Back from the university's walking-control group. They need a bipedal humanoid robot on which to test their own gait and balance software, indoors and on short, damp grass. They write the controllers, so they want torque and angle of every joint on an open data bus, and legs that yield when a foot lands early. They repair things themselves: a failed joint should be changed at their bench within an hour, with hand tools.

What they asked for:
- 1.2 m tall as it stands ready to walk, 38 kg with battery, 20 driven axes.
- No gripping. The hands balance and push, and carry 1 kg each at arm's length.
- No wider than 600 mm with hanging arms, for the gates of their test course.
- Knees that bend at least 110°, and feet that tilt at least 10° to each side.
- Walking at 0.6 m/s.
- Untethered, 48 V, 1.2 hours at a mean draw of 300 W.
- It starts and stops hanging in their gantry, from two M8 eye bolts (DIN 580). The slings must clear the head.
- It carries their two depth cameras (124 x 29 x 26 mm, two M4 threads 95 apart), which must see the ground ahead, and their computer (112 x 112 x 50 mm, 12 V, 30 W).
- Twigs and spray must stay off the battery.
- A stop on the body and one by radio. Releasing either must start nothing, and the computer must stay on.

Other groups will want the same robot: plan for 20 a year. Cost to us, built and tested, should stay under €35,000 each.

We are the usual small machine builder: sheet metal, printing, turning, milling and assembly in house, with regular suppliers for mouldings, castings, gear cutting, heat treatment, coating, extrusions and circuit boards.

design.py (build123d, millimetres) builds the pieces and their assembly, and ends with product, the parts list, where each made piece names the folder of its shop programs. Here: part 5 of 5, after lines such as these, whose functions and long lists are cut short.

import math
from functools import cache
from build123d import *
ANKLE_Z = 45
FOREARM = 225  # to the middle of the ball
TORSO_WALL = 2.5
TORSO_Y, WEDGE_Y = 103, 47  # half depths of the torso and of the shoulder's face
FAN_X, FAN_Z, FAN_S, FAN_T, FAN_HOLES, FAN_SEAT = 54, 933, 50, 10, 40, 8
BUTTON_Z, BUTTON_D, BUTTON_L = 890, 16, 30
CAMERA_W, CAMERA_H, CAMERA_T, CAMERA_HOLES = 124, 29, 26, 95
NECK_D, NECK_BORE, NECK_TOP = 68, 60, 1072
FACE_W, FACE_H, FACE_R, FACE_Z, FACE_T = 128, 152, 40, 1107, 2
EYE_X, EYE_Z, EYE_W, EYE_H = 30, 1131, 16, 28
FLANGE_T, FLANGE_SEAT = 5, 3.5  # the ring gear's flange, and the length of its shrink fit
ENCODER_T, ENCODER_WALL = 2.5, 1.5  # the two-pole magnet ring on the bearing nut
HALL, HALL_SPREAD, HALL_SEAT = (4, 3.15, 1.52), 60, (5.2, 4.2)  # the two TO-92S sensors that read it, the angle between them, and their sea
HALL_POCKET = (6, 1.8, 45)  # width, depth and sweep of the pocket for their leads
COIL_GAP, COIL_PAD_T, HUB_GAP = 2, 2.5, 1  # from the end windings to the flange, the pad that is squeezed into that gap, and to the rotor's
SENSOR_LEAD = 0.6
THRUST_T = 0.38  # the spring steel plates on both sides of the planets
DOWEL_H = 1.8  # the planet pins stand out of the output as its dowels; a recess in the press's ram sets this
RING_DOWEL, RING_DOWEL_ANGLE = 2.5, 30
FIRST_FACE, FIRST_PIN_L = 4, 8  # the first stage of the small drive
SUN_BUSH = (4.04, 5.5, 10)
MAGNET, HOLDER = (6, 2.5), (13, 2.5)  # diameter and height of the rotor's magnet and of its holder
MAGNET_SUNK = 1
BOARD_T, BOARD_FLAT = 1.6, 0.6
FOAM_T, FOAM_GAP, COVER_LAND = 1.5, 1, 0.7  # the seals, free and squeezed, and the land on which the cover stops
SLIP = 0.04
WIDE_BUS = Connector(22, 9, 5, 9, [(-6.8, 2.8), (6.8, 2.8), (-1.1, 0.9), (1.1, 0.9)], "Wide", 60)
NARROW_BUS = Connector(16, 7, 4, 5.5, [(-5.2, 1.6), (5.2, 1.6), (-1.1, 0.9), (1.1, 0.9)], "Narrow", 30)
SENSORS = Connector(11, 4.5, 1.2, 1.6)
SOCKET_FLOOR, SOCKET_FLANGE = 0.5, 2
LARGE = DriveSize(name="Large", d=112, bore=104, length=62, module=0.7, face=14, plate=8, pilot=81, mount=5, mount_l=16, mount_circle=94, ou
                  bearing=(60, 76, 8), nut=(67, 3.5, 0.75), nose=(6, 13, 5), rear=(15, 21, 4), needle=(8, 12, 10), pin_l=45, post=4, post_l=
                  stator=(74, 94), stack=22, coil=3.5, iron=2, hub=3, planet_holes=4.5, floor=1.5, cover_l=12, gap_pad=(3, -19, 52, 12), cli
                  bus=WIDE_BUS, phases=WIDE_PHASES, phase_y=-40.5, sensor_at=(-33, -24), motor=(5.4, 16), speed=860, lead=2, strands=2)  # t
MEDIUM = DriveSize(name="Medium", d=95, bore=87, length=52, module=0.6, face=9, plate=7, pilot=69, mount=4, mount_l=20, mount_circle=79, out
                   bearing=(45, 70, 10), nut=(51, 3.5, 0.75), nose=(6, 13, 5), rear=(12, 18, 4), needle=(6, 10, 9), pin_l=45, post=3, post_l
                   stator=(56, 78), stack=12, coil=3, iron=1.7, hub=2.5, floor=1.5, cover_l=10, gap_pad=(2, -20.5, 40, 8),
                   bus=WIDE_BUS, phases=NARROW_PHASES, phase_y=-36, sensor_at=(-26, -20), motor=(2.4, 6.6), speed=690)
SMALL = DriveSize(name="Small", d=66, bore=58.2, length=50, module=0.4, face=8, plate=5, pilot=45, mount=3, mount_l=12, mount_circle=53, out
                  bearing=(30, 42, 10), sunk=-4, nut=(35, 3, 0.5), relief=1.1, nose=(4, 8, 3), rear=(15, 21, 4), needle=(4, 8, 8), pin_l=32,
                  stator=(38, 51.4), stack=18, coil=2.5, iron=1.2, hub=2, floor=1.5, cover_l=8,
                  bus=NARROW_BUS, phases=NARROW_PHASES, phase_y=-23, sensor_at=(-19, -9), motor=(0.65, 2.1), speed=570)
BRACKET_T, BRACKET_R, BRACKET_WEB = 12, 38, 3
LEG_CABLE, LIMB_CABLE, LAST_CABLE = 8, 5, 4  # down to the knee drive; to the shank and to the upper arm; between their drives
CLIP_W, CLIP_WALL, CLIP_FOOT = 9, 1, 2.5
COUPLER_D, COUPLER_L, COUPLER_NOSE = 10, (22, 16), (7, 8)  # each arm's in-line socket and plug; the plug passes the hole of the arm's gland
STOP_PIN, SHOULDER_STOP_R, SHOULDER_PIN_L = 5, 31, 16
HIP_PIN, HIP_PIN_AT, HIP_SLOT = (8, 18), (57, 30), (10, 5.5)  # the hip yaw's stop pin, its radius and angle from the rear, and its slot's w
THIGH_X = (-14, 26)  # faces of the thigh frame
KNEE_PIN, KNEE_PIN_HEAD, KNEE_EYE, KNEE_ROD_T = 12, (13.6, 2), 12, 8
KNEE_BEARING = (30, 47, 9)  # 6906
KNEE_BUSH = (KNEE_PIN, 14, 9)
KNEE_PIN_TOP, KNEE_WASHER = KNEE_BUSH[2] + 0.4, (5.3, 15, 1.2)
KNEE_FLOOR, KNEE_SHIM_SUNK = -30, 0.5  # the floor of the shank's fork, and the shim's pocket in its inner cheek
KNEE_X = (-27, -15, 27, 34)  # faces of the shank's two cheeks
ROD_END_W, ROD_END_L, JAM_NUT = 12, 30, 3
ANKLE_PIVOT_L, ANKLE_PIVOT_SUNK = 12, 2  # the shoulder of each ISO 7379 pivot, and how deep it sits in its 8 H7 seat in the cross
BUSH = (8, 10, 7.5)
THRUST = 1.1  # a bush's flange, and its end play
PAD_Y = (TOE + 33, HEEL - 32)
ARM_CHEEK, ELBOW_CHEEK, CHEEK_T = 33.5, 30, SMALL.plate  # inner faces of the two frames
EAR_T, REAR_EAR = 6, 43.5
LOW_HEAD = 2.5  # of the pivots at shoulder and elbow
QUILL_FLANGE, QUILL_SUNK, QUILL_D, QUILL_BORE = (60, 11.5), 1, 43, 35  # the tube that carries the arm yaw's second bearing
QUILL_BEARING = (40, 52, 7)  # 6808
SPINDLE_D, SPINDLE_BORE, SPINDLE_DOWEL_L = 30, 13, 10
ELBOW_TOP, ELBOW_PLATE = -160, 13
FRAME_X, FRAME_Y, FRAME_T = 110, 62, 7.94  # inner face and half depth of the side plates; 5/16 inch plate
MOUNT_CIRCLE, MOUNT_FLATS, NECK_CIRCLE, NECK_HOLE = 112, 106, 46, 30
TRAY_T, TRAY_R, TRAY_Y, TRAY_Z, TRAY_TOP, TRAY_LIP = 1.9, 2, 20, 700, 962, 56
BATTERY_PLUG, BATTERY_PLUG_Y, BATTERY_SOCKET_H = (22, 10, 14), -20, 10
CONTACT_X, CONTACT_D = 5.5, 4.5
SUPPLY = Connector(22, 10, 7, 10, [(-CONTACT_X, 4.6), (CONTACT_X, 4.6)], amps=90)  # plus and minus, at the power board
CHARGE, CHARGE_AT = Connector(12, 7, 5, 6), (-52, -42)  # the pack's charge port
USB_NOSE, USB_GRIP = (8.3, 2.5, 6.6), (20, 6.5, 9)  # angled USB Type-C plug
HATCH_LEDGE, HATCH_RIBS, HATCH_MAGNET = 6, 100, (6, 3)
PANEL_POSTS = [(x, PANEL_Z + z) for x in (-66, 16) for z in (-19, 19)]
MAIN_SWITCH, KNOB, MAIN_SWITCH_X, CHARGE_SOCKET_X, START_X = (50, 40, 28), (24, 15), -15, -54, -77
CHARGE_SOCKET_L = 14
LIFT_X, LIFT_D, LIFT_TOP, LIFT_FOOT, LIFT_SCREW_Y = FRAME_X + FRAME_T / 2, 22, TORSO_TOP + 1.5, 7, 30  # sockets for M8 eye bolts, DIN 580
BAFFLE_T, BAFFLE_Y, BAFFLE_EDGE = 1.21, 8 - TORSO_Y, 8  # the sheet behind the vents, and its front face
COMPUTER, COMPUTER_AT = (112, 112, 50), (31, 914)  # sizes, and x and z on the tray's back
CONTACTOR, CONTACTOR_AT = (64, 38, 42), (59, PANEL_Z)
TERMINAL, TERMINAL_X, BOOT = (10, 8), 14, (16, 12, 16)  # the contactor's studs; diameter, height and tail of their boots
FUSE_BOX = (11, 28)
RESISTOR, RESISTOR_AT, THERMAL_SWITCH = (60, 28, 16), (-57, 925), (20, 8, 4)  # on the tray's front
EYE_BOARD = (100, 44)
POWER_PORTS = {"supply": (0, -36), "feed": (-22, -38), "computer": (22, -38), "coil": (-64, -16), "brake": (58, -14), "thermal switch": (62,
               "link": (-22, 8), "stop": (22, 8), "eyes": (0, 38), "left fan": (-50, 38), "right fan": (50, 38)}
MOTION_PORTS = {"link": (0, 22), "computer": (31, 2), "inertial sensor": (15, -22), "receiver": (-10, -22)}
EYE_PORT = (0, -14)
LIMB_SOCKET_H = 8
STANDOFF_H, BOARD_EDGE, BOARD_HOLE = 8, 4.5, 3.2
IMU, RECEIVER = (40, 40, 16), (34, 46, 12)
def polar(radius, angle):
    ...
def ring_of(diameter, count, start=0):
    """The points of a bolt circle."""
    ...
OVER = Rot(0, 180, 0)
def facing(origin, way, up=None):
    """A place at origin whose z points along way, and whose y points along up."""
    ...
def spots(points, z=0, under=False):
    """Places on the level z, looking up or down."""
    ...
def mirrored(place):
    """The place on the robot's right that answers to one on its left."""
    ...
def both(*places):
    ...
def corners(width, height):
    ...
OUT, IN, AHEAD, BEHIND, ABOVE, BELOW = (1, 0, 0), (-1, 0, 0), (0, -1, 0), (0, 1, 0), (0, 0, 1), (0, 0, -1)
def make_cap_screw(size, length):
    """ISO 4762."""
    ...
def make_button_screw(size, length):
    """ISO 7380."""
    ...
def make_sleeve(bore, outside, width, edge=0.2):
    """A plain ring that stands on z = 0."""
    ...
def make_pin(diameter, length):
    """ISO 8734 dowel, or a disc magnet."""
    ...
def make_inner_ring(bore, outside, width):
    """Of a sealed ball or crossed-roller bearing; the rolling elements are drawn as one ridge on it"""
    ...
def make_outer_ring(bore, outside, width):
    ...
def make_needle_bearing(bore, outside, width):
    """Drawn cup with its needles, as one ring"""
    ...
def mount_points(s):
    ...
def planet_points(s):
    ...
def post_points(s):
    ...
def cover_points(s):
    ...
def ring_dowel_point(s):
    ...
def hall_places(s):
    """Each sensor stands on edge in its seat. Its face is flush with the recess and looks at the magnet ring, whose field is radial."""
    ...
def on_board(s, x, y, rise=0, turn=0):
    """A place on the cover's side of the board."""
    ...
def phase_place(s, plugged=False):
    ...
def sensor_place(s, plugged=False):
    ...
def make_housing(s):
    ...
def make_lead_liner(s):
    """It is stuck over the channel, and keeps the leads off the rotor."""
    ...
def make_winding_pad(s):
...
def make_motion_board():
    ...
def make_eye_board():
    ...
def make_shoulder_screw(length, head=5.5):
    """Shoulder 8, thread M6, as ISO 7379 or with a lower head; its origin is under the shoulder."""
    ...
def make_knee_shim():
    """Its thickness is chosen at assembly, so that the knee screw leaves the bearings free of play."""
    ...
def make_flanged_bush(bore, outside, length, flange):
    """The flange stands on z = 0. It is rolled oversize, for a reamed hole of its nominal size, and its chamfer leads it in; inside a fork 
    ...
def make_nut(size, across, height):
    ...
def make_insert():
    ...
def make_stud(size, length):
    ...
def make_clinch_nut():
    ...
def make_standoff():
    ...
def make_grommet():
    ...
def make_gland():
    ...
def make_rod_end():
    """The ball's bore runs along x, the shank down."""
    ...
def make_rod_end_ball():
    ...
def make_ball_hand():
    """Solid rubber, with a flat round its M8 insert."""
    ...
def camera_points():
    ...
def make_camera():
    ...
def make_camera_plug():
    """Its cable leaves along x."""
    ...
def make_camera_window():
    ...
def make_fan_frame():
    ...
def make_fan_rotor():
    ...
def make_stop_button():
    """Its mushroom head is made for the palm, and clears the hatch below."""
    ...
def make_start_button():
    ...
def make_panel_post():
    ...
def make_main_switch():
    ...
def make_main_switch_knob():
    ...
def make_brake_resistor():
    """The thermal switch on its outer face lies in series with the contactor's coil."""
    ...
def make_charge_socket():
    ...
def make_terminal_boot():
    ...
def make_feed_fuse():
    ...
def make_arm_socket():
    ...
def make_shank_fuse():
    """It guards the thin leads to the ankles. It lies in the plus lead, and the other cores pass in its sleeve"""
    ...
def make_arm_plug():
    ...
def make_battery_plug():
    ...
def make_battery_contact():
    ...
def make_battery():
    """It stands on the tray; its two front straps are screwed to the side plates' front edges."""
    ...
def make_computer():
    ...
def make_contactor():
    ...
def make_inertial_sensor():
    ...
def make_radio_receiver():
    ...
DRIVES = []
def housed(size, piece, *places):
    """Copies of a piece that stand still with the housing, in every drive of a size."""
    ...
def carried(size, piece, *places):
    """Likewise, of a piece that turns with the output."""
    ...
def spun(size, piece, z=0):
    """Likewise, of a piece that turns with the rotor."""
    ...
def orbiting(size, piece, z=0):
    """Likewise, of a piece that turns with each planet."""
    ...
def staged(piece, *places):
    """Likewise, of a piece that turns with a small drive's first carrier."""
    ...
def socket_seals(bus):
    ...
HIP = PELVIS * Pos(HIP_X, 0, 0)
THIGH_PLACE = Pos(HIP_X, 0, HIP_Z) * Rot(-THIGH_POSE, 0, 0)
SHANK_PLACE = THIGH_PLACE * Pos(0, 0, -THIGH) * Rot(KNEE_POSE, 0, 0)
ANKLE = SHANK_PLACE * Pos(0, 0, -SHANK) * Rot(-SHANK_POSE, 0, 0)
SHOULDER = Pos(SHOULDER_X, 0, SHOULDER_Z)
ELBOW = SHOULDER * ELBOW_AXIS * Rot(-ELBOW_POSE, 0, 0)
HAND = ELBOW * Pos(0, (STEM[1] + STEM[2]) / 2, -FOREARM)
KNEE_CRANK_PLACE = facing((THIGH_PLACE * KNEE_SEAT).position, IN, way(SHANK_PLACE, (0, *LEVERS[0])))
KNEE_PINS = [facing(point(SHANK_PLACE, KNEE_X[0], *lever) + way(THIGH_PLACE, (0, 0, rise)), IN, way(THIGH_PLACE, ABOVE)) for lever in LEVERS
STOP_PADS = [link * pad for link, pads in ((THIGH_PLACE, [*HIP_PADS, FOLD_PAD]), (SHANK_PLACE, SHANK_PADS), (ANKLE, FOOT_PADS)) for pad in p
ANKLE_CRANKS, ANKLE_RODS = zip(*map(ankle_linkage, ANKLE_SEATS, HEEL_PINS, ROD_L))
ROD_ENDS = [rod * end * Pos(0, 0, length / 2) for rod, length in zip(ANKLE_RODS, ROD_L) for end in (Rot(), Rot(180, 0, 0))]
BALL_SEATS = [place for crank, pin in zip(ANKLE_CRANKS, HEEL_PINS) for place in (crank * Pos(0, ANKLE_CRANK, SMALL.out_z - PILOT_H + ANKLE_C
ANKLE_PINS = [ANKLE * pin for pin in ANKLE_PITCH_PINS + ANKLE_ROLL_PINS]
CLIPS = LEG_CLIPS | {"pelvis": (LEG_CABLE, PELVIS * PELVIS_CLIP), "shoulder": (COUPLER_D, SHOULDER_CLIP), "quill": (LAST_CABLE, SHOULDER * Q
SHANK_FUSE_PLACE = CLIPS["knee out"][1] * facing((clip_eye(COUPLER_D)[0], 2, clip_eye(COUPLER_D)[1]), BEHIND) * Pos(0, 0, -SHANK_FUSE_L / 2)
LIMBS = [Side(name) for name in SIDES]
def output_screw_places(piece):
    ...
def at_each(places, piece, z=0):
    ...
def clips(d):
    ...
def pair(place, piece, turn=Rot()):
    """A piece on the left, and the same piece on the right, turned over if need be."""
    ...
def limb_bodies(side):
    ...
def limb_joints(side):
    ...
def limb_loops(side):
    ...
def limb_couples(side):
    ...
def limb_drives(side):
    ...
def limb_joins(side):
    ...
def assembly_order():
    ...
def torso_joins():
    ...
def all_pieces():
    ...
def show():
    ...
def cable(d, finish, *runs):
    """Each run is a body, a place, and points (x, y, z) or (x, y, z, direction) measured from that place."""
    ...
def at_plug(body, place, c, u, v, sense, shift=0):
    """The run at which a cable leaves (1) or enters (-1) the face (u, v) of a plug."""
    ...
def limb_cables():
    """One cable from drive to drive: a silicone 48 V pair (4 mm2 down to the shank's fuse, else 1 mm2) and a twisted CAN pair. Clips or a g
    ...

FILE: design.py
def drive_leads(drive):
    """The phase leads rise from the winding into the flange's notch, and go down the lined channel and round the board's flat to their plug.
    Beside them runs the ribbon of the Hall sensors and the thermistor, drawn as one core of its thickness"""
    s = drive.size
    coil, bend, face, (x, y) = s.stack_z + s.coil, 3 * s.lead, s.phase_y - s.phases.depth / 2, s.sensor_at
    phase, sensor = (s.board_z - c.nose - SOCKET_FLOOR - c.grip / 2 for c in (s.phases, SENSORS))
    wall = lambda lane: -math.sqrt(s.lane_r**2 - lane**2)
    arc = lambda lane, y, z, radius, *angles: [(lane, y + polar(radius, angle)[0], z + polar(radius, angle)[1], (0, *polar(1, angle + 90))) for angle in angles]
    phases = [[*arc(lane, wall(lane) + bend, coil, bend, 0, 45, 90, 135, 180), *arc(lane, face, phase + face - wall(lane), face - wall(lane), 180, 225, 270)] for lane in s.lanes]
    lane, level, (near, far) = 1.6 - s.notch[0], s.wall_z - HALL_POCKET[1] / 2, (drive.seat * place for place in hall_places(s))
    legs = lambda place, side, sense, inward: (drive.on, place, (HALL_SEAT[1] - (HALL[0] + HALL_POCKET[1]) / 2, side * HALL[1] / 2, (2 + inward) * HALL[2] / 4, (0, sense, 0)))
    ribbon = [(lane + 1, -s.notch[1] - 1.5, level, AHEAD), (lane, wall(lane) + 3, level, AHEAD), (lane, wall(lane), level - 3, BELOW), (lane, wall(lane), s.board_z + 4, BELOW), (lane - 2.6, wall(lane) + 4.6, sensor, (-1, 1, 0)),
              (x, y - SENSORS.width / 2, sensor, BEHIND)]
    return [*(cable(s.lead, "white plastic", (drive.on, drive.seat, *points)) for points in phases),
            cable(SENSOR_LEAD, "orange plastic", legs(far, -1, -1, 1), (drive.on, drive.seat, (0, -s.recess_d / 2 - 1, level, IN)), legs(near, 1, -1, 1)),
            cable(SENSOR_LEAD, "orange plastic", legs(near, 1, 1, -1), (drive.on, drive.seat, *ribbon))]


def torso_cables():
    world, socket_z = Pos(), BATTERY_PLUG_PLACE.position.Z + BATTERY_PLUG[2]
    via = lambda *points: ("torso", world, *points)
    port = lambda place, at, sense, shift=0: ("torso", place, *[(at[0] + shift, at[1], BOARD_T + rise, (0, 0, sense)) for rise in (0, 10)[::sense]])
    power = lambda name, sense, shift=0: port(POWER_PLACE, POWER_PORTS[name], sense, shift)
    motion = lambda name, sense: port(MOTION_PLACE, MOTION_PORTS[name], sense)
    supply = lambda pole: ("torso", SUPPLY_PLACE, (SUPPLY.pins[pole][0], 0, LIMB_SOCKET_H + SUPPLY.grip, BELOW))
    stud = lambda k, sense, x=0, y=BOOT[2]: ("torso", TERMINAL_PLACES[k], (x, y, BOOT[1] / 2, (0, sense, 0)))
    case = lambda place, size, u, v, sense, shift, z: ("torso", place, (u * size[0] / 2 + abs(v) * shift, v * size[1] / 2 + abs(u) * shift, z, (sense * u, sense * v, 0)))
    switch = lambda *where: case(MAIN_SWITCH_PLACE, MAIN_SWITCH, *where, 15)
    computer = lambda u, v, shift, z: case(on_tray(COMPUTER_AT), COMPUTER, u, v, -1, shift, z)
    button = lambda place, v: ("torso", place, (0, 6.5 * v, 4 - BUTTON_L, (0, -v, 0)))
    camera = lambda k: ("torso", CAMERA_PLACES[k], (USB_GRIP[0] - USB_GRIP[1], 0, 3 - CAMERA_T - USB_GRIP[2], OUT))
    bush = lambda k, x=0, y=0: ("torso", TRAY_GROMMET_PLACES[k], (x, y, -5, ABOVE), (x, y, 2, ABOVE))
    battery = lambda side: via((side * CONTACT_X, BATTERY_PLUG_Y, socket_z, ABOVE))
    fan = lambda name, side, shift: (power(name, 1, -shift), via(*((side * x + shift, y, z) for x, y, z in ((49, 62, 838), (44, 78, 816), (42, 93, 830))), (side * FAN_X + shift, TORSO_Y - 13, FAN_Z - FAN_S / 2, ABOVE)))
    eyes = lambda shift: (power("eyes", 1, -shift), via((shift - 26, 62, 846), (shift - 30, 76, 880), (shift - 30, 70, 958), (shift - 30, TRAY_Y, 970, AHEAD), (shift, 0, DECK_TOP, ABOVE), (shift, 0, NECK_TOP, ABOVE), (shift, -30, 1112)),
                          ("torso", EYE_BOARD_PLACE, *((EYE_PORT[0] + shift, EYE_PORT[1], z, ABOVE) for z in (-10, 0))))
    runs = [
        *((1.4, colour, *run) for colour, shift in (("red", 1), ("black", -1)) for run in (fan("left fan", 1, shift), fan("right fan", -1, shift), eyes(shift))),
        (6, "red", battery(1), via((-16, -32, 910), (-57, -29, 896)), bush(1), via((-50, 55, 855), (-34, 67, 815)), switch(0, 1, -1, -15)),
        (6, "red", switch(1, 0, 1, 0), stud(0, -1)),
        (6, "red", stud(1, 1), via((63, 65, 766), (21, 71, 769)), supply(0)),
        (6, "black", battery(-1), via((-11, -22, 944), (-64, -32, 927)), bush(0), via((-26, 56, 853), (-9, 74, 814), (-6, 68, 777)), supply(1)),
        (2.5, "red", stud(0, 1, (BOOT[0] + FUSE_BOX[0]) / 2, FUSE_BOX[1] / 2), via((18, 56, 725), (23, 54, 753)), power("feed", -1)),
        (4, "black", at_plug("torso", CHARGE_PLUG_PLACE, CHARGE, -1, 0, 1), via((-86, -23, 866)), bush(2, 2.6, 1), via((-79, 57, 853), (-75, 62, 800), (-58, 68, 760)),
         ("torso", CHARGE_SOCKET_PLACE, (0, 7, 3 - CHARGE_SOCKET_L, AHEAD))),
        (4, "white", case(RESISTOR_PLACE, RESISTOR, 0, -1, 1, -4, 8), via((-64, 0, 884), (-70, 4, 871)), bush(2, -2.6, 1), via((-73, 53, 852), (-71, 64, 806)), power("brake", -1)),
        (2.5, "white", case(RESISTOR_PLACE, THERMAL_SWITCH, -1, 0, 1, 0, RESISTOR[2] + 2), via((-82, -3, 912), (-77, -6, 871)), bush(2, 0, -3), via((-72, 45, 851), (-65, 52, 832)), power("thermal switch", -1)),
        (3, "black", power("coil", 1), via((52, 56, 789), (32, 51, 776)), case(on_tray(CONTACTOR_AT), CONTACTOR, 0, 1, -1, 24, 26)),
        (3, "yellow", power("stop", 1), via((-23, 65, 805), (-12, 86, 788), (11, 88, 802), (5, 80, 850)), button(BUTTON_PLACE, -1)),
        (2.5, "green", power("start", 1), via((-57, 68, 820), (-82, 62, 790)), button(START_PLACE, 1)),
        (4, "black", power("computer", 1), via((-19, 59, 780), (-13, 54, 826)), computer(0, -1, 43, 24)),
        (5, "grey", power("link", 1), via((11, 64, 824), (-31, 71, 861), (-37, 61, 906)), motion("link", -1)),
        (3.5, "grey", motion("computer", 1), via((-48, 52, 949)), computer(1, 0, 35, 32)),
        (3, "grey", ("torso", PELVIS * IMU_PLACE, (-14, IMU[1] / 2, 9, BEHIND)), via((-17, 3, 668), (-30, 30, 700), (-80, 30, 735), (-90, 30, 820), (-87, 53, 880), (-82, 57, 923)), motion("inertial sensor", -1)),
        (3, "grey", ("torso", PELVIS * RECEIVER_PLACE, (-6, RECEIVER[1] / 2, 7, BEHIND)), via((-12, 53, 690), (-44, 34, 722), (-81, 35, 745), (-92, 26, 822), (-42, 53, 867)), motion("receiver", -1)),
        (4, "black", camera(0), via((35, -71, 959), (-20, -27, 966), (-48, TRAY_Y, 968, BEHIND), (-42, 38, 964)), computer(1, 0, 46, 22)),
        (4, "black", camera(1), via((32, -89, 615), (23, -74, 648), (4, -30, 668), (1, 34, 690), (1, 41, 730), (19, 52, 776), (29, 58, 825)), computer(0, -1, 0, 26)),
    ]
    return [cable(d, f"{colour} rubber", *run) for d, colour, *run in runs]


if __name__ == "__main__":
    m3x6, m3x8, m4x8, m4x12, m5x16 = make_button_screw(3, 6), make_button_screw(3, 8), make_button_screw(4, 8), make_button_screw(4, 12), make_cap_screw(5, 16)
    insert, bush, grommet = make_insert(), make_flanged_bush(*BUSH, 15), make_grommet()
    knee_axis = SHANK_PLACE * facing((0, 0, 0), OUT)
    knee_bearings = both(knee_axis * Pos(0, 0, THIGH_X[1] - KNEE_BEARING[2]), knee_axis * Pos(0, 0, THIGH_X[0]))
    fan_posts = [place * spot for place in FAN_PLACES for spot in spots(corners(FAN_HOLES, FAN_HOLES))]
    eye_posts = [EYE_BOARD_PLACE * spot for spot in spots(board_holes(EYE_BOARD), BOARD_T, under=True)]
    assembly = Compound(children=[
        # torso
        PELVIS * make_pelvis_plate(),  # Pelvis plate-1
        *pair(Pos(FRAME_X + FRAME_T / 2, 0, 0), make_side_plate()),  # Side plate
        *at_each(both(*(PELVIS * place for place in FOOT_PLACES)), m5x16, -5),  # Pelvis screw
        Pos() * make_top_plate(),  # Top plate-1
        *at_each(both(*DECK_PLACES), m5x16),  # Top plate screw
        *pair(LIFT_PLACE, make_lifting_socket()),  # Lifting socket
        *at_each(both(*(LIFT_PLACE * spot for spot in spots(LIFT_HOLES, LIFT_FOOT))), m5x16),  # Lifting screw
        *pair(SHOULDER_MOUNT, make_shoulder_mount()),  # Shoulder mount

        *at_each(both(*(SHOULDER_MOUNT * spot for spot in spots(ring_of(MOUNT_CIRCLE, 4, 45), 5))), make_cap_screw(5, 12)),  # Mount screw
        Pos() * make_tray(),  # Tray-1
        *at_each(both(*(place * OVER for place in TRAY_PLACES)), make_clinch_nut(), FRAME_T + TRAY_T),  # Clinch nut
        *at_each(both(*TRAY_PLACES), m4x12),  # Tray screw
        *at_each(STANDOFF_PLACES, make_standoff()),  # Standoff
        *at_each(TRAY_GROMMET_PLACES, grommet),  # Tray grommet
        POWER_PLACE * make_power_board(),  # Power board-1
        *at_each(LIMB_SOCKET_PLACES, make_socket(WIDE_BUS, LIMB_SOCKET_H)),  # Limb socket
        *at_each(LIMB_SOCKET_PLACES, make_plug(WIDE_BUS), LIMB_SOCKET_H),  # Limb plug
        SUPPLY_PLACE * make_socket(SUPPLY, LIMB_SOCKET_H),  # Supply socket-1
        SUPPLY_PLACE * Pos(0, 0, LIMB_SOCKET_H) * make_plug(SUPPLY),  # Supply plug-1
        MOTION_PLACE * make_motion_board(),  # Motion board-1
        *at_each(STANDOFF_PLACES, m3x6, STANDOFF_H + BOARD_T),  # Board screw
        on_tray(COMPUTER_AT) * make_computer(),  # Computer-1
        on_tray(CONTACTOR_AT) * make_contactor(),  # Contactor-1
        TERMINAL_PLACES[0] * make_feed_fuse(),  # Feed fuse-1
        TERMINAL_PLACES[1] * make_terminal_boot(),  # Terminal boot-1
        RESISTOR_PLACE * make_brake_resistor(),  # Brake resistor-1
        MAIN_SWITCH_PLACE * make_main_switch(),  # Main switch-1
        MAIN_SWITCH_PLACE * make_main_switch_knob(),  # Main switch knob-1
        *at_each(UNIT_SCREW_PLACES, m4x8),  # Unit screw
        Pos() * make_battery(),  # Battery-1
        *at_each(both(*BATTERY_PLACES), make_button_screw(4, 10), 3),  # Battery screw
        BATTERY_PLUG_PLACE * make_battery_plug(),  # Battery plug-1
        *at_each([BATTERY_PLUG_PLACE * place for place in CONTACT_PLACES], make_battery_contact()),  # Battery contact
        CHARGE_PLUG_PLACE * make_plug(CHARGE),  # Charge plug-1
        CHARGE_SOCKET_PLACE * make_charge_socket(),  # Charge socket-1
        CHARGE_SOCKET_PLACE * Pos(0, 0, -TRAY_T - 3) * make_nut(BUTTON_D, 19, 3),  # Charge socket nut-1
        START_PLACE * make_start_button(),  # Start button-1
        START_PLACE * Pos(0, 0, -TRAY_T - 3) * make_nut(BUTTON_D, 19, 3),  # Start button nut-1
        Pos() * make_switch_panel(),  # Switch panel-1
        *at_each(map(on_tray, PANEL_POSTS), make_panel_post()),  # Panel post
        *at_each(POST_SCREW_PLACES, m4x8),  # Post screw
        PELVIS * IMU_PLACE * make_inertial_sensor(),  # Inertial sensor-1
        PELVIS * RECEIVER_PLACE * make_radio_receiver(),  # Radio receiver-1
        *at_each([PELVIS * place for place in SENSOR_SCREW_PLACES], m3x8, 2.5),  # Sensor screw
        Pos() * make_chest_cover(),  # Chest cover-1
        Pos() * make_baffle(),  # Baffle-1
        *at_each([place * OVER for place in CHEST_SCREW_PLACES], make_clinch_nut(), TORSO_Y + BAFFLE_Y + BAFFLE_T),  # Baffle nut
        *at_each(CHEST_SCREW_PLACES, m4x12),  # Chest screw
        Pos() * make_back_cover(),  # Back cover-1
        Pos() * make_hatch(),  # Hatch-1
        *at_each([*(place * OVER for place in MAGNET_PLACES), *MAGNET_PLACES], make_pin(*HATCH_MAGNET)),  # Hatch magnet
        *at_each(both(*COVER_PLACES[-1], *COVER_PLACES[1]), m3x8, 2.5),  # Torso cover screw
        *at_each(CAMERA_PLACES, make_camera()),  # Camera
        *at_each(CAMERA_PLACES, make_camera_window()),  # Camera window
        *at_each(CAMERA_PLACES, make_camera_plug(), -CAMERA_T),  # Camera plug
        *at_each([place * spot for place in CAMERA_PLACES for spot in spots(camera_points(), -CAMERA_T - 3, under=True)], m4x8),  # Camera screw
        *at_each(FAN_PLACES, make_fan_frame()),  # Fan frame
        *at_each(FAN_PLACES, make_fan_rotor()),  # Fan rotor
        *at_each(fan_posts, insert),  # Fan insert
        *at_each(fan_posts, make_button_screw(3, 14), FAN_T),  # Fan screw
        BUTTON_PLACE * make_stop_button(),  # Stop button-1
        BUTTON_PLACE * Pos(0, 0, -TORSO_WALL - 3) * make_nut(BUTTON_D, 19, 3),  # Stop button nut-1
        # head
        Pos(0, 0, DECK_TOP) * make_neck(),  # Neck-1
        *at_each(spots(ring_of(NECK_CIRCLE, 4, 45), DECK_TOP + 5), m4x12),  # Neck screw
        Pos() * make_skull(),  # Skull-1
        *at_each(NECK_PLACES, m3x8, 2.5),  # Head screw
        Pos() * make_face_shell(),  # Face shell-1
        *at_each(both(EAR_PLACE), insert),  # Ear insert
        *at_each(both(EAR_PLACE), m3x8, 2.5),  # Ear screw
        Pos() * make_visor(),  # Visor-1
        *pair(facing((EYE_X, FACE_Y + FACE_T, EYE_Z), AHEAD), make_eye()),  # Eye
        EYE_BOARD_PLACE * make_eye_board(),  # Eye board-1
        *at_each(eye_posts, insert),  # Eye board insert
        *at_each(eye_posts, m3x6, BOARD_T),  # Eye board screw
        # legs
        *pair(HIP, make_hip_yaw_bracket()),  # Hip yaw bracket
        *at_each(both(HIP * HIP_STOP_PINS[0]), make_pin(*HIP_PIN), -BRACKET_T),  # Hip stop pin
        *pair(HIP, make_hip_roll_bracket(), OVER),  # Hip roll bracket
        THIGH_PLACE * make_left_thigh_frame(),  # Left thigh frame-1
        mirrored(THIGH_PLACE) * make_right_thigh_frame(),  # Right thigh frame-1
        THIGH_PLACE * make_left_thigh_cover(),  # Left thigh cover-1
        mirrored(THIGH_PLACE) * make_right_thigh_cover(),  # Right thigh cover-1
        *at_each(both(*(THIGH_PLACE * place for place in THIGH_COVER_PLACES)), m3x8, 2.5),  # Thigh cover screw
        *at_each(knee_bearings, make_outer_ring(*KNEE_BEARING)),  # Knee bearing outer ring
        *at_each(knee_bearings, make_inner_ring(*KNEE_BEARING)),  # Knee bearing inner ring
        *pair(knee_axis, make_knee_shaft()),  # Knee shaft
        *at_each(both(knee_axis), make_knee_shim(), KNEE_X[1] - KNEE_SHIM_SUNK),  # Knee shim
        *at_each(both(knee_axis * OVER), make_cap_screw(6, 14), -KNEE_X[0] - 6),  # Knee screw
        *pair(KNEE_CRANK_PLACE, make_knee_crank()),  # Knee crank
        *at_each(both(*KNEE_PINS[::2]), make_knee_rod(), THRUST),  # Knee rod
        *at_each(both(*(pin * OVER for pin in KNEE_PINS)), make_flanged_bush(KNEE_PIN + 0.03, *KNEE_BUSH[1:], 20), -THRUST),  # Knee bush
        *at_each(both(*KNEE_PINS), make_knee_pin()),  # Knee pin
        *at_each(both(*KNEE_PINS), make_sleeve(*KNEE_WASHER), KNEE_PIN_TOP),  # Knee pin washer
        *at_each(both(*KNEE_PINS), make_button_screw(5, 10), KNEE_PIN_TOP + KNEE_WASHER[2]),  # Knee pin screw
        *pair(SHANK_PLACE * KNEE_PAD_PLACE, make_knee_pad()),  # Knee pad
        *at_each(both(*STOP_PADS), make_stop_pad()),  # Stop pad
        SHANK_PLACE * make_left_shank_frame(),  # Left shank frame-1
        mirrored(SHANK_PLACE) * make_right_shank_frame(),  # Right shank frame-1
        SHANK_PLACE * make_left_shank_cover(),  # Left shank cover-1
        mirrored(SHANK_PLACE) * make_right_shank_cover(),  # Right shank cover-1
        *at_each(both(*(SHANK_PLACE * place for place in SHANK_COVER_PLACES)), m3x8, 2.5),  # Shank cover screw
        *at_each(both(*ANKLE_CRANKS), make_ankle_crank()),  # Ankle crank
        *pair(ANKLE_RODS[0], make_long_ankle_rod()),  # Long ankle rod
        *pair(ANKLE_RODS[1], make_short_ankle_rod()),  # Short ankle rod
        *at_each(both(*ROD_ENDS), make_rod_end()),  # Rod end
        *at_each(both(*ROD_ENDS), make_nut(6, 10, JAM_NUT), -ROD_END_L - JAM_NUT),  # Jam nut
        *at_each(both(*BALL_SEATS), make_rod_end_ball(), ROD_END_W / 2),  # Rod end ball
        *at_each(both(*BALL_SEATS), make_cap_screw(6, 20), ROD_END_W),  # Rod end screw
        *pair(ANKLE, make_ankle_cross()),  # Ankle cross
        *at_each(both(*ANKLE_PINS), make_shoulder_screw(ANKLE_PIVOT_L), -ANKLE_PIVOT_SUNK),  # Ankle pivot
        *at_each(both(*(pin * OVER for pin in ANKLE_PINS)), bush, -THRUST),  # Ankle bush
        *pair(ANKLE, make_foot()),  # Foot
        *at_each(both(*(ANKLE * Pos(0, y, -ANKLE_Z) for y in PAD_Y)), make_foot_pad()),  # Foot pad
        # arms
        *pair(SHOULDER, make_shoulder_fork(), OVER),  # Shoulder fork
        *at_each(both(SHOULDER * facing((0, REAR_EAR + EAR_T, 0), BEHIND)), bush),  # Shoulder bush
        *at_each(both(SHOULDER * SHOULDER_STOP_PINS[0]), make_pin(STOP_PIN, SHOULDER_PIN_L), -SHOULDER_PIN_L),  # Shoulder stop pin
        *pair(SHOULDER, make_arm_quill()),  # Arm quill
        *at_each(both(*(SHOULDER * place for place in QUILL_SCREW_PLACES)), make_button_screw(3, 16), QUILL_FLANGE[1]),  # Quill screw
        *at_each(both(SHOULDER), make_outer_ring(*QUILL_BEARING), ELBOW_TOP - QUILL_BEARING[2]),  # Quill bearing outer ring
        *at_each(both(SHOULDER), make_inner_ring(*QUILL_BEARING), ELBOW_TOP - QUILL_BEARING[2]),  # Quill bearing inner ring
        *pair(SHOULDER, make_arm_spindle()),  # Arm spindle
        *at_each(both(*(SHOULDER * place for place in SPINDLE_DOWELS)), make_pin(SMALL.needle[0], SPINDLE_DOWEL_L), -SPINDLE_DOWEL_L),  # Spindle dowel
        *pair(SHOULDER * SHOULDER_PIVOT, make_shoulder_screw(12, LOW_HEAD)),  # Shoulder pivot
        *pair(SHOULDER, make_upper_arm_frame()),  # Upper arm frame
        *pair(SHOULDER * GLAND_PLACE, make_gland()),  # Arm gland
        *pair(SHOULDER, make_front_arm_shell()),  # Front arm shell
        *pair(SHOULDER, make_rear_arm_shell()),  # Rear arm shell
        *at_each(both(*(SHOULDER * place for side in (-1, 1) for place in ARM_SHELL_PLACES[side])), m3x6, 2.5),  # Arm shell screw
        SHOULDER * make_left_elbow_frame(),  # Left elbow frame-1
        mirrored(SHOULDER) * make_right_elbow_frame(),  # Right elbow frame-1
        *pair(SHOULDER, make_elbow_shell()),  # Elbow shell
        *at_each(both(*(SHOULDER * place for place in ELBOW_SHELL_PLACES)), m3x6, 2.5),  # Elbow shell screw
        *pair(ELBOW * ELBOW_PIVOT, make_shoulder_screw(10, LOW_HEAD)),  # Elbow pivot
        *at_each(both(ELBOW * ELBOW_PIVOT * OVER), make_nut(6, 10, JAM_NUT), CHEEK_T),  # Elbow nut
        *at_each(both(ELBOW * facing((ELBOW_CHEEK + SMALL.out_z + EAR_T, 0, 0), OUT)), bush),  # Elbow bush
        ELBOW * make_left_forearm_frame(),  # Left forearm frame-1
        mirrored(ELBOW) * make_right_forearm_frame(),  # Right forearm frame-1
        *pair(ELBOW, make_forearm_shell()),  # Forearm shell
        *at_each(both(HAND), make_stud(8, 30), FOREARM + WRIST + 16),  # Hand stud
        *pair(HAND, make_ball_hand()),  # Ball hand
        # cable clips
        *clips(LEG_CABLE),  # Wide cable clip
        *clips(LIMB_CABLE),  # Narrow cable clip
        *clips(LAST_CABLE),  # Arm cable clip
        *clips(COUPLER_D),  # Socket clip
        *pair(SHANK_FUSE_PLACE, make_shank_fuse()),  # Shank fuse
        *pair(COUPLER_PLACE, make_arm_socket()),  # Arm socket
        *pair(COUPLER_PLACE, make_arm_plug()),  # Arm plug
        *at_each(both(*(place for _, place in CLIPS.values())), m3x6, CLIP_FOOT),  # Clip screw
        # screws at the drives' outputs
        *at_each(output_screw_places("Large output screw"), make_cap_screw(6, 16)),  # Large output screw
        *at_each(output_screw_places("Medium output screw"), make_cap_screw(5, 14)),  # Medium output screw
        *at_each(output_screw_places("Crank screw"), make_button_screw(4, 14)),  # Crank screw
        *at_each(output_screw_places("Fork screw"), m4x12),  # Fork screw
        *at_each(output_screw_places("Arm yaw screw"), make_cap_screw(4, 60)),  # Arm yaw screw
        # large drives
        *housed(LARGE, make_housing(LARGE)),  # Large housing
        *housed(LARGE, make_pin(RING_DOWEL, LARGE.dowel_l), Pos(*ring_dowel_point(LARGE), -LARGE.dowel_l)),  # Large ring dowel
        *housed(LARGE, make_bearing_shim(LARGE), Pos(0, 0, -LARGE.sunk)),  # Large bearing shim
        *housed(LARGE, make_ring_gear(LARGE)),  # Large ring gear
        *housed(LARGE, make_stator(LARGE)),  # Large stator
        *housed(LARGE, make_winding(LARGE)),  # Large winding
        *housed(LARGE, make_outer_ring(*LARGE.bearing), Pos(0, 0, LARGE.wall_z)),  # Large output bearing outer ring
        *housed(LARGE, make_winding_pad(LARGE), Pos(0, 0, LARGE.wall_z - FLANGE_T - COIL_PAD_T)),  # Large winding pad
        *housed(LARGE, make_lead_liner(LARGE)),  # Large lead liner
        *housed(LARGE, make_cover(LARGE)),  # Large cover
        *housed(LARGE, make_cap_screw(2, LARGE.cover_l), *spots(cover_points(LARGE), 2 - LARGE.length, under=True)),  # Large cover screw
        *housed(LARGE, make_gasket(LARGE), Pos(0, 0, LARGE.board_z - FOAM_T)),  # Large gasket
        *housed(LARGE, make_gap_pad(LARGE)),  # Large gap pad
        *housed(LARGE, make_driver_board(LARGE), Pos(0, 0, LARGE.board_z)),  # Large driver board
        *housed(LARGE, make_bus_socket(LARGE), on_board(LARGE, 0, LARGE.socket_y)),  # Large bus socket
        *housed(LARGE, make_plug(LARGE.bus), Pos(0, LARGE.socket_y, -LARGE.length) * OVER),  # Large bus plug
        *housed(LARGE, make_socket(LARGE.phases), phase_place(LARGE)),  # Large phase socket
        *housed(LARGE, make_plug(LARGE.phases), phase_place(LARGE, plugged=True)),  # Large phase plug
        *housed(LARGE, make_socket(SENSORS), sensor_place(LARGE)),  # Large sensor socket
        *housed(LARGE, make_plug(SENSORS), sensor_place(LARGE, plugged=True)),  # Large sensor plug
        *housed(LARGE, make_cap_screw(LARGE.mount, LARGE.mount_l), *spots(mount_points(LARGE), LARGE.plate - LARGE.mount)),  # Large mounting screw
        *carried(LARGE, make_carrier(LARGE)),  # Large carrier
        *carried(LARGE, make_carrier_plate(LARGE)),  # Large carrier plate
        *carried(LARGE, make_cap_screw(LARGE.post, LARGE.post_l), *spots(post_points(LARGE), LARGE.post_z, under=True)),  # Large carrier screw
        *carried(LARGE, make_inner_ring(*LARGE.bearing), Pos(0, 0, LARGE.wall_z)),  # Large output bearing inner ring
        *carried(LARGE, make_bearing_nut(LARGE), Pos(0, 0, LARGE.nut_z)),  # Large bearing nut
        *carried(LARGE, make_sleeve(LARGE.nut[0] + SLIP, LARGE.nut[0] + 2 * ENCODER_WALL, ENCODER_T), Pos(0, 0, LARGE.wall_z - 0.5 - ENCODER_T)),  # Large encoder ring
        *carried(LARGE, make_pin(LARGE.needle[0], LARGE.pin_l), *spots(planet_points(LARGE), LARGE.out_z + DOWEL_H - LARGE.pin_l)),  # Large planet pin
        *carried(LARGE, make_thrust_plate(LARGE), Pos(0, 0, LARGE.carrier_z - THRUST_T), Pos(0, 0, LARGE.plate_z)),  # Large thrust plate
        *carried(LARGE, make_outer_ring(*LARGE.nose), Pos(0, 0, LARGE.carrier_z)),  # Large nose bearing outer ring
        *carried(LARGE, make_outer_ring(*LARGE.rear), Pos(0, 0, LARGE.rear_z)),  # Large rear bearing outer ring
        *orbiting(LARGE, make_planet(LARGE)),  # Large planet gear
        *orbiting(LARGE, make_needle_bearing(*LARGE.needle), (LARGE.face - LARGE.needle[2]) / 2),  # Large needle bearing
        *spun(LARGE, make_sun(LARGE)),  # Large sun gear
        *spun(LARGE, make_rotor_hub(LARGE)),  # Large rotor hub
        *spun(LARGE, make_rotor(LARGE)),  # Large rotor
        *spun(LARGE, make_pin(*MAGNET), LARGE.rotor_z + MAGNET_SUNK - MAGNET[1]),  # Large encoder magnet
        *spun(LARGE, make_inner_ring(*LARGE.nose), LARGE.carrier_z),  # Large nose bearing inner ring
        *spun(LARGE, make_inner_ring(*LARGE.rear), LARGE.rear_z),  # Large rear bearing inner ring
        # medium drives
        *housed(MEDIUM, make_housing(MEDIUM)),  # Medium housing
        *housed(MEDIUM, make_pin(RING_DOWEL, MEDIUM.dowel_l), Pos(*ring_dowel_point(MEDIUM), -MEDIUM.dowel_l)),  # Medium ring dowel
        *housed(MEDIUM, make_bearing_shim(MEDIUM), Pos(0, 0, -MEDIUM.sunk)),  # Medium bearing shim
        *housed(MEDIUM, make_ring_gear(MEDIUM)),  # Medium ring gear
        *housed(MEDIUM, make_stator(MEDIUM)),  # Medium stator
        *housed(MEDIUM, make_winding(MEDIUM)),  # Medium winding
        *housed(MEDIUM, make_outer_ring(*MEDIUM.bearing), Pos(0, 0, MEDIUM.wall_z)),  # Medium output bearing outer ring
        *housed(MEDIUM, make_winding_pad(MEDIUM), Pos(0, 0, MEDIUM.wall_z - FLANGE_T - COIL_PAD_T)),  # Medium winding pad
        *housed(MEDIUM, make_lead_liner(MEDIUM)),  # Medium lead liner
        *housed(MEDIUM, make_cover(MEDIUM)),  # Medium cover
        *housed(MEDIUM, make_cap_screw(2, MEDIUM.cover_l), *spots(cover_points(MEDIUM), 2 - MEDIUM.length, under=True)),  # Medium cover screw
        *housed(MEDIUM, make_gasket(MEDIUM), Pos(0, 0, MEDIUM.board_z - FOAM_T)),  # Medium gasket
        *housed(MEDIUM, make_gap_pad(MEDIUM)),  # Medium gap pad
        *housed(MEDIUM, make_driver_board(MEDIUM), Pos(0, 0, MEDIUM.board_z)),  # Medium driver board
        *housed(MEDIUM, make_bus_socket(MEDIUM), on_board(MEDIUM, 0, MEDIUM.socket_y)),  # Medium bus socket
        *housed(MEDIUM, make_plug(MEDIUM.bus), Pos(0, MEDIUM.socket_y, -MEDIUM.length) * OVER),  # Medium bus plug
        *housed(MEDIUM, make_socket(MEDIUM.phases), phase_place(MEDIUM)),  # Medium phase socket
        *housed(MEDIUM, make_plug(MEDIUM.phases), phase_place(MEDIUM, plugged=True)),  # Medium phase plug
        *housed(MEDIUM, make_socket(SENSORS), sensor_place(MEDIUM)),  # Medium sensor socket
        *housed(MEDIUM, make_plug(SENSORS), sensor_place(MEDIUM, plugged=True)),  # Medium sensor plug

        *housed(MEDIUM, make_cap_screw(MEDIUM.mount, MEDIUM.mount_l), *spots(mount_points(MEDIUM), MEDIUM.plate - MEDIUM.mount)),  # Medium mounting screw
        *carried(MEDIUM, make_carrier(MEDIUM)),  # Medium carrier
        *carried(MEDIUM, make_carrier_plate(MEDIUM)),  # Medium carrier plate
        *carried(MEDIUM, make_cap_screw(MEDIUM.post, MEDIUM.post_l), *spots(post_points(MEDIUM), MEDIUM.post_z, under=True)),  # Medium carrier screw
        *carried(MEDIUM, make_inner_ring(*MEDIUM.bearing), Pos(0, 0, MEDIUM.wall_z)),  # Medium output bearing inner ring
        *carried(MEDIUM, make_bearing_nut(MEDIUM), Pos(0, 0, MEDIUM.nut_z)),  # Medium bearing nut
        *carried(MEDIUM, make_sleeve(MEDIUM.nut[0] + SLIP, MEDIUM.nut[0] + 2 * ENCODER_WALL, ENCODER_T), Pos(0, 0, MEDIUM.wall_z - 0.5 - ENCODER_T)),  # Medium encoder ring
        *carried(MEDIUM, make_pin(MEDIUM.needle[0], MEDIUM.pin_l), *spots(planet_points(MEDIUM), MEDIUM.out_z + DOWEL_H - MEDIUM.pin_l)),  # Medium planet pin
        *carried(MEDIUM, make_thrust_plate(MEDIUM), Pos(0, 0, MEDIUM.carrier_z - THRUST_T), Pos(0, 0, MEDIUM.plate_z)),  # Medium thrust plate
        *carried(MEDIUM, make_outer_ring(*MEDIUM.nose), Pos(0, 0, MEDIUM.carrier_z)),  # Medium nose bearing outer ring
        *carried(MEDIUM, make_outer_ring(*MEDIUM.rear), Pos(0, 0, MEDIUM.rear_z)),  # Medium rear bearing outer ring
        *orbiting(MEDIUM, make_planet(MEDIUM)),  # Medium planet gear
        *orbiting(MEDIUM, make_needle_bearing(*MEDIUM.needle), (MEDIUM.face - MEDIUM.needle[2]) / 2),  # Medium needle bearing
        *spun(MEDIUM, make_sun(MEDIUM)),  # Medium sun gear
        *spun(MEDIUM, make_rotor_hub(MEDIUM)),  # Medium rotor hub
        *spun(MEDIUM, make_rotor(MEDIUM)),  # Medium rotor
        *spun(MEDIUM, make_pin(*MAGNET), MEDIUM.rotor_z + MAGNET_SUNK - MAGNET[1]),  # Medium encoder magnet
        *spun(MEDIUM, make_inner_ring(*MEDIUM.nose), MEDIUM.carrier_z),  # Medium nose bearing inner ring
        *spun(MEDIUM, make_inner_ring(*MEDIUM.rear), MEDIUM.rear_z),  # Medium rear bearing inner ring
        # small drives
        *housed(SMALL, make_housing(SMALL)),  # Small housing
        *housed(SMALL, make_pin(RING_DOWEL, SMALL.dowel_l), Pos(*ring_dowel_point(SMALL), -SMALL.dowel_l)),  # Small ring dowel
        *housed(SMALL, make_bearing_shim(SMALL), Pos(0, 0, -SMALL.sunk)),  # Small bearing shim
        *housed(SMALL, make_ring_gear(SMALL)),  # Small ring gear
        *housed(SMALL, make_stator(SMALL)),  # Small stator
        *housed(SMALL, make_winding(SMALL)),  # Small winding
        *housed(SMALL, make_outer_ring(*SMALL.bearing), Pos(0, 0, SMALL.wall_z)),  # Small output bearing outer ring
        *housed(SMALL, make_winding_pad(SMALL), Pos(0, 0, SMALL.wall_z - FLANGE_T - COIL_PAD_T)),  # Small winding pad
        *housed(SMALL, make_lead_liner(SMALL)),  # Small lead liner
        *housed(SMALL, make_cover(SMALL)),  # Small cover
        *housed(SMALL, make_cap_screw(2, SMALL.cover_l), *spots(cover_points(SMALL), 2 - SMALL.length, under=True)),  # Small cover screw
        *housed(SMALL, make_gasket(SMALL), Pos(0, 0, SMALL.board_z - FOAM_T)),  # Small gasket
        *housed(SMALL, make_driver_board(SMALL), Pos(0, 0, SMALL.board_z)),  # Small driver board
        *housed(SMALL, make_bus_socket(SMALL), on_board(SMALL, 0, SMALL.socket_y)),  # Small bus socket
        *housed(SMALL, make_plug(SMALL.bus), Pos(0, SMALL.socket_y, -SMALL.length) * OVER),  # Small bus plug
        *housed(SMALL, make_socket(SMALL.phases), phase_place(SMALL)),  # Small phase socket
        *housed(SMALL, make_plug(SMALL.phases), phase_place(SMALL, plugged=True)),  # Small phase plug
        *housed(SMALL, make_socket(SENSORS), sensor_place(SMALL)),  # Small sensor socket
        *housed(SMALL, make_plug(SENSORS), sensor_place(SMALL, plugged=True)),  # Small sensor plug
        *housed(SMALL, make_cap_screw(SMALL.mount, SMALL.mount_l), *spots(mount_points(SMALL), SMALL.plate - SMALL.mount)),  # Small mounting screw
        *carried(SMALL, make_carrier(SMALL)),  # Small carrier
        *carried(SMALL, make_carrier_plate(SMALL)),  # Small carrier plate
        *carried(SMALL, make_cap_screw(SMALL.post, SMALL.post_l), *spots(post_points(SMALL), SMALL.post_z, under=True)),  # Small carrier screw
        *carried(SMALL, make_inner_ring(*SMALL.bearing), Pos(0, 0, SMALL.wall_z)),  # Small output bearing inner ring
        *carried(SMALL, make_bearing_nut(SMALL), Pos(0, 0, SMALL.nut_z)),  # Small bearing nut
        *carried(SMALL, make_sleeve(SMALL.nut[0] + SLIP, SMALL.nut[0] + 2 * ENCODER_WALL, ENCODER_T), Pos(0, 0, SMALL.wall_z - 0.5 - ENCODER_T)),  # Small encoder ring
        *carried(SMALL, make_pin(SMALL.needle[0], SMALL.pin_l), *spots(planet_points(SMALL), SMALL.out_z + DOWEL_H - SMALL.pin_l)),  # Small planet pin
        *carried(SMALL, make_thrust_plate(SMALL), Pos(0, 0, SMALL.carrier_z - THRUST_T), Pos(0, 0, SMALL.plate_z)),  # Small thrust plate
        *carried(SMALL, make_outer_ring(*SMALL.nose), Pos(0, 0, SMALL.carrier_z)),  # Small nose bearing outer ring
        *housed(SMALL, make_outer_ring(*SMALL.rear), Pos(0, 0, SMALL.rear_z)),  # Small rear bearing outer ring
        *orbiting(SMALL, make_planet(SMALL)),  # Small planet gear
        *orbiting(SMALL, make_needle_bearing(*SMALL.needle), (SMALL.face - SMALL.needle[2]) / 2),  # Small needle bearing
        *spun(SMALL, make_sun(SMALL)),  # Small sun gear
        *spun(SMALL, make_rotor_hub(SMALL)),  # Small rotor hub
        *spun(SMALL, make_rotor(SMALL)),  # Small rotor
        *spun(SMALL, make_pin(*MAGNET), SMALL.rotor_z + MAGNET_SUNK - MAGNET[1]),  # Small encoder magnet
        *spun(SMALL, make_inner_ring(*SMALL.nose), SMALL.carrier_z),  # Small nose bearing inner ring
        *spun(SMALL, make_inner_ring(*SMALL.rear), SMALL.rear_z),  # Small rear bearing inner ring
        *housed(SMALL, make_end_shield(SMALL)),  # Small end shield
        *staged(make_first_carrier(SMALL)),  # Small first carrier
        *staged(make_second_sun(SMALL), Pos(0, 0, SMALL.sun_z + 0.2)),  # Small second sun
        *staged(make_sleeve(*SUN_BUSH), Pos(0, 0, SMALL.sun_z + 3)),  # Small sun bush
        *staged(make_pin(SMALL.needle[0], FIRST_PIN_L), *spots(planet_points(SMALL), SMALL.first_z)),  # Small first pin
        *at_each([place for drive in DRIVES for place in drive.first_planets], make_first_planet(SMALL)),  # Small first planet
        # all drives
        *at_each([drive.seat * place for drive in DRIVES for place in hall_places(drive.size)], make_hall_sensor()),  # Hall sensor
        *at_each([drive.rotor * Pos(0, 0, drive.size.rotor_z) for drive in DRIVES], make_magnet_holder()),  # Magnet holder
        *at_each(socket_seals(WIDE_BUS), make_socket_seal(WIDE_BUS)),  # Wide socket seal
        *at_each(socket_seals(NARROW_BUS), make_socket_seal(NARROW_BUS)),  # Narrow socket seal
    ])

    product = {
        "name": "Bipedal walking humanoid robot",
        "yearly": 20,  # a research prototype, built to order
        "pieces": all_pieces(),
        "bodies": {"torso": ["Pelvis plate-1"], **limb_bodies(LIMBS[0]), **limb_bodies(LIMBS[1])},
        "joins": [*torso_joins(), *(join for side in LIMBS for join in limb_joins(side)), *(join for drive in DRIVES for join in drive.joins())],
        "joints": [joint for side in LIMBS for joint in limb_joints(side)],
        "loops": [loop for side in LIMBS for loop in limb_loops(side)],
        "couples": [couple for side in LIMBS for couple in limb_couples(side)],
        "drives": [drive for side in LIMBS for drive in limb_drives(side)],
        "tools": [{"on": side.one("Ball hand"), "at": side.at(HAND.position), "payload_kg": 1} for side in LIMBS],
        "balances": True,
        # 48 V drive rail: battery (80 A fuse), main switch, contactor, power board; 6 A mean, and the controller holds the sum of the drives to 90 A.
        #   A fused branch goes to each limb (leg 40 A, which bears 60 A for seconds; arm 10 A), from plug to plug: hip yaw, roll, pitch, knee, a 12.5 A fuse, upper and lower ankle;
        #   shoulder pitch, arm yaw, shoulder roll, elbow. In the same cables each leg has a CAN bus, and the arms share a third; a jumper on each limb's last board ends it.
        #   Above 57 V a chopper on the power board puts the drives' braking energy through a 5 A time-lag fuse into the brake resistor, also with the contactor open.
        # In each drive the driver board feeds the three phases (56, 15 and 10 A at peak torque, in 3, 0.75 and 0.75 mm2) and reads the thermistor, the rotor's magnet
        #   and the output's two Hall sensors. There are no brakes.
        #   When the drive rail fails, each leg drive's board shorts its motor's phases through the bridge's three lower transistors, whose gates a capacitor on the board keeps on.
        # 48 V feed, through the 3 A fuse on the contactor's battery stud: the power board's converters, the resistors that charge the drive rail, and the contactor's coil
        #   through the brake resistor's thermal switch, the stop button, a latch that the start button sets, and a switch that the motion board holds on while the radio allows it.
        # 54.6 V, 5 A from the charger: charge socket to the pack's charge port, with the main switch off.
        # 12 V, 3 A: computer, fans, eye board. With the main switch on, the start button starts it, whatever the stop button does; it stays on until the computer is shut down.
        # 5 V, 1 A: motion board, and from it the inertial sensor and the receiver. The cameras and the motion board talk to the computer by USB.
        "cables": [*limb_cables(), *torso_cables(), *(lead for drive in DRIVES for lead in drive_leads(drive))],
        # Screws in metal go in with thread lock. The cables are laid before the covers go on, and the leads of fans and stop button are plugged through the hatch, which the order doesn't tell
        "order": assembly_order(),
        "show": show(),
        "spec": {"grams": 38000, "size": [None, None, 1200], "volts": 48, "watts": 300, "run_hours": 1.2},
    }
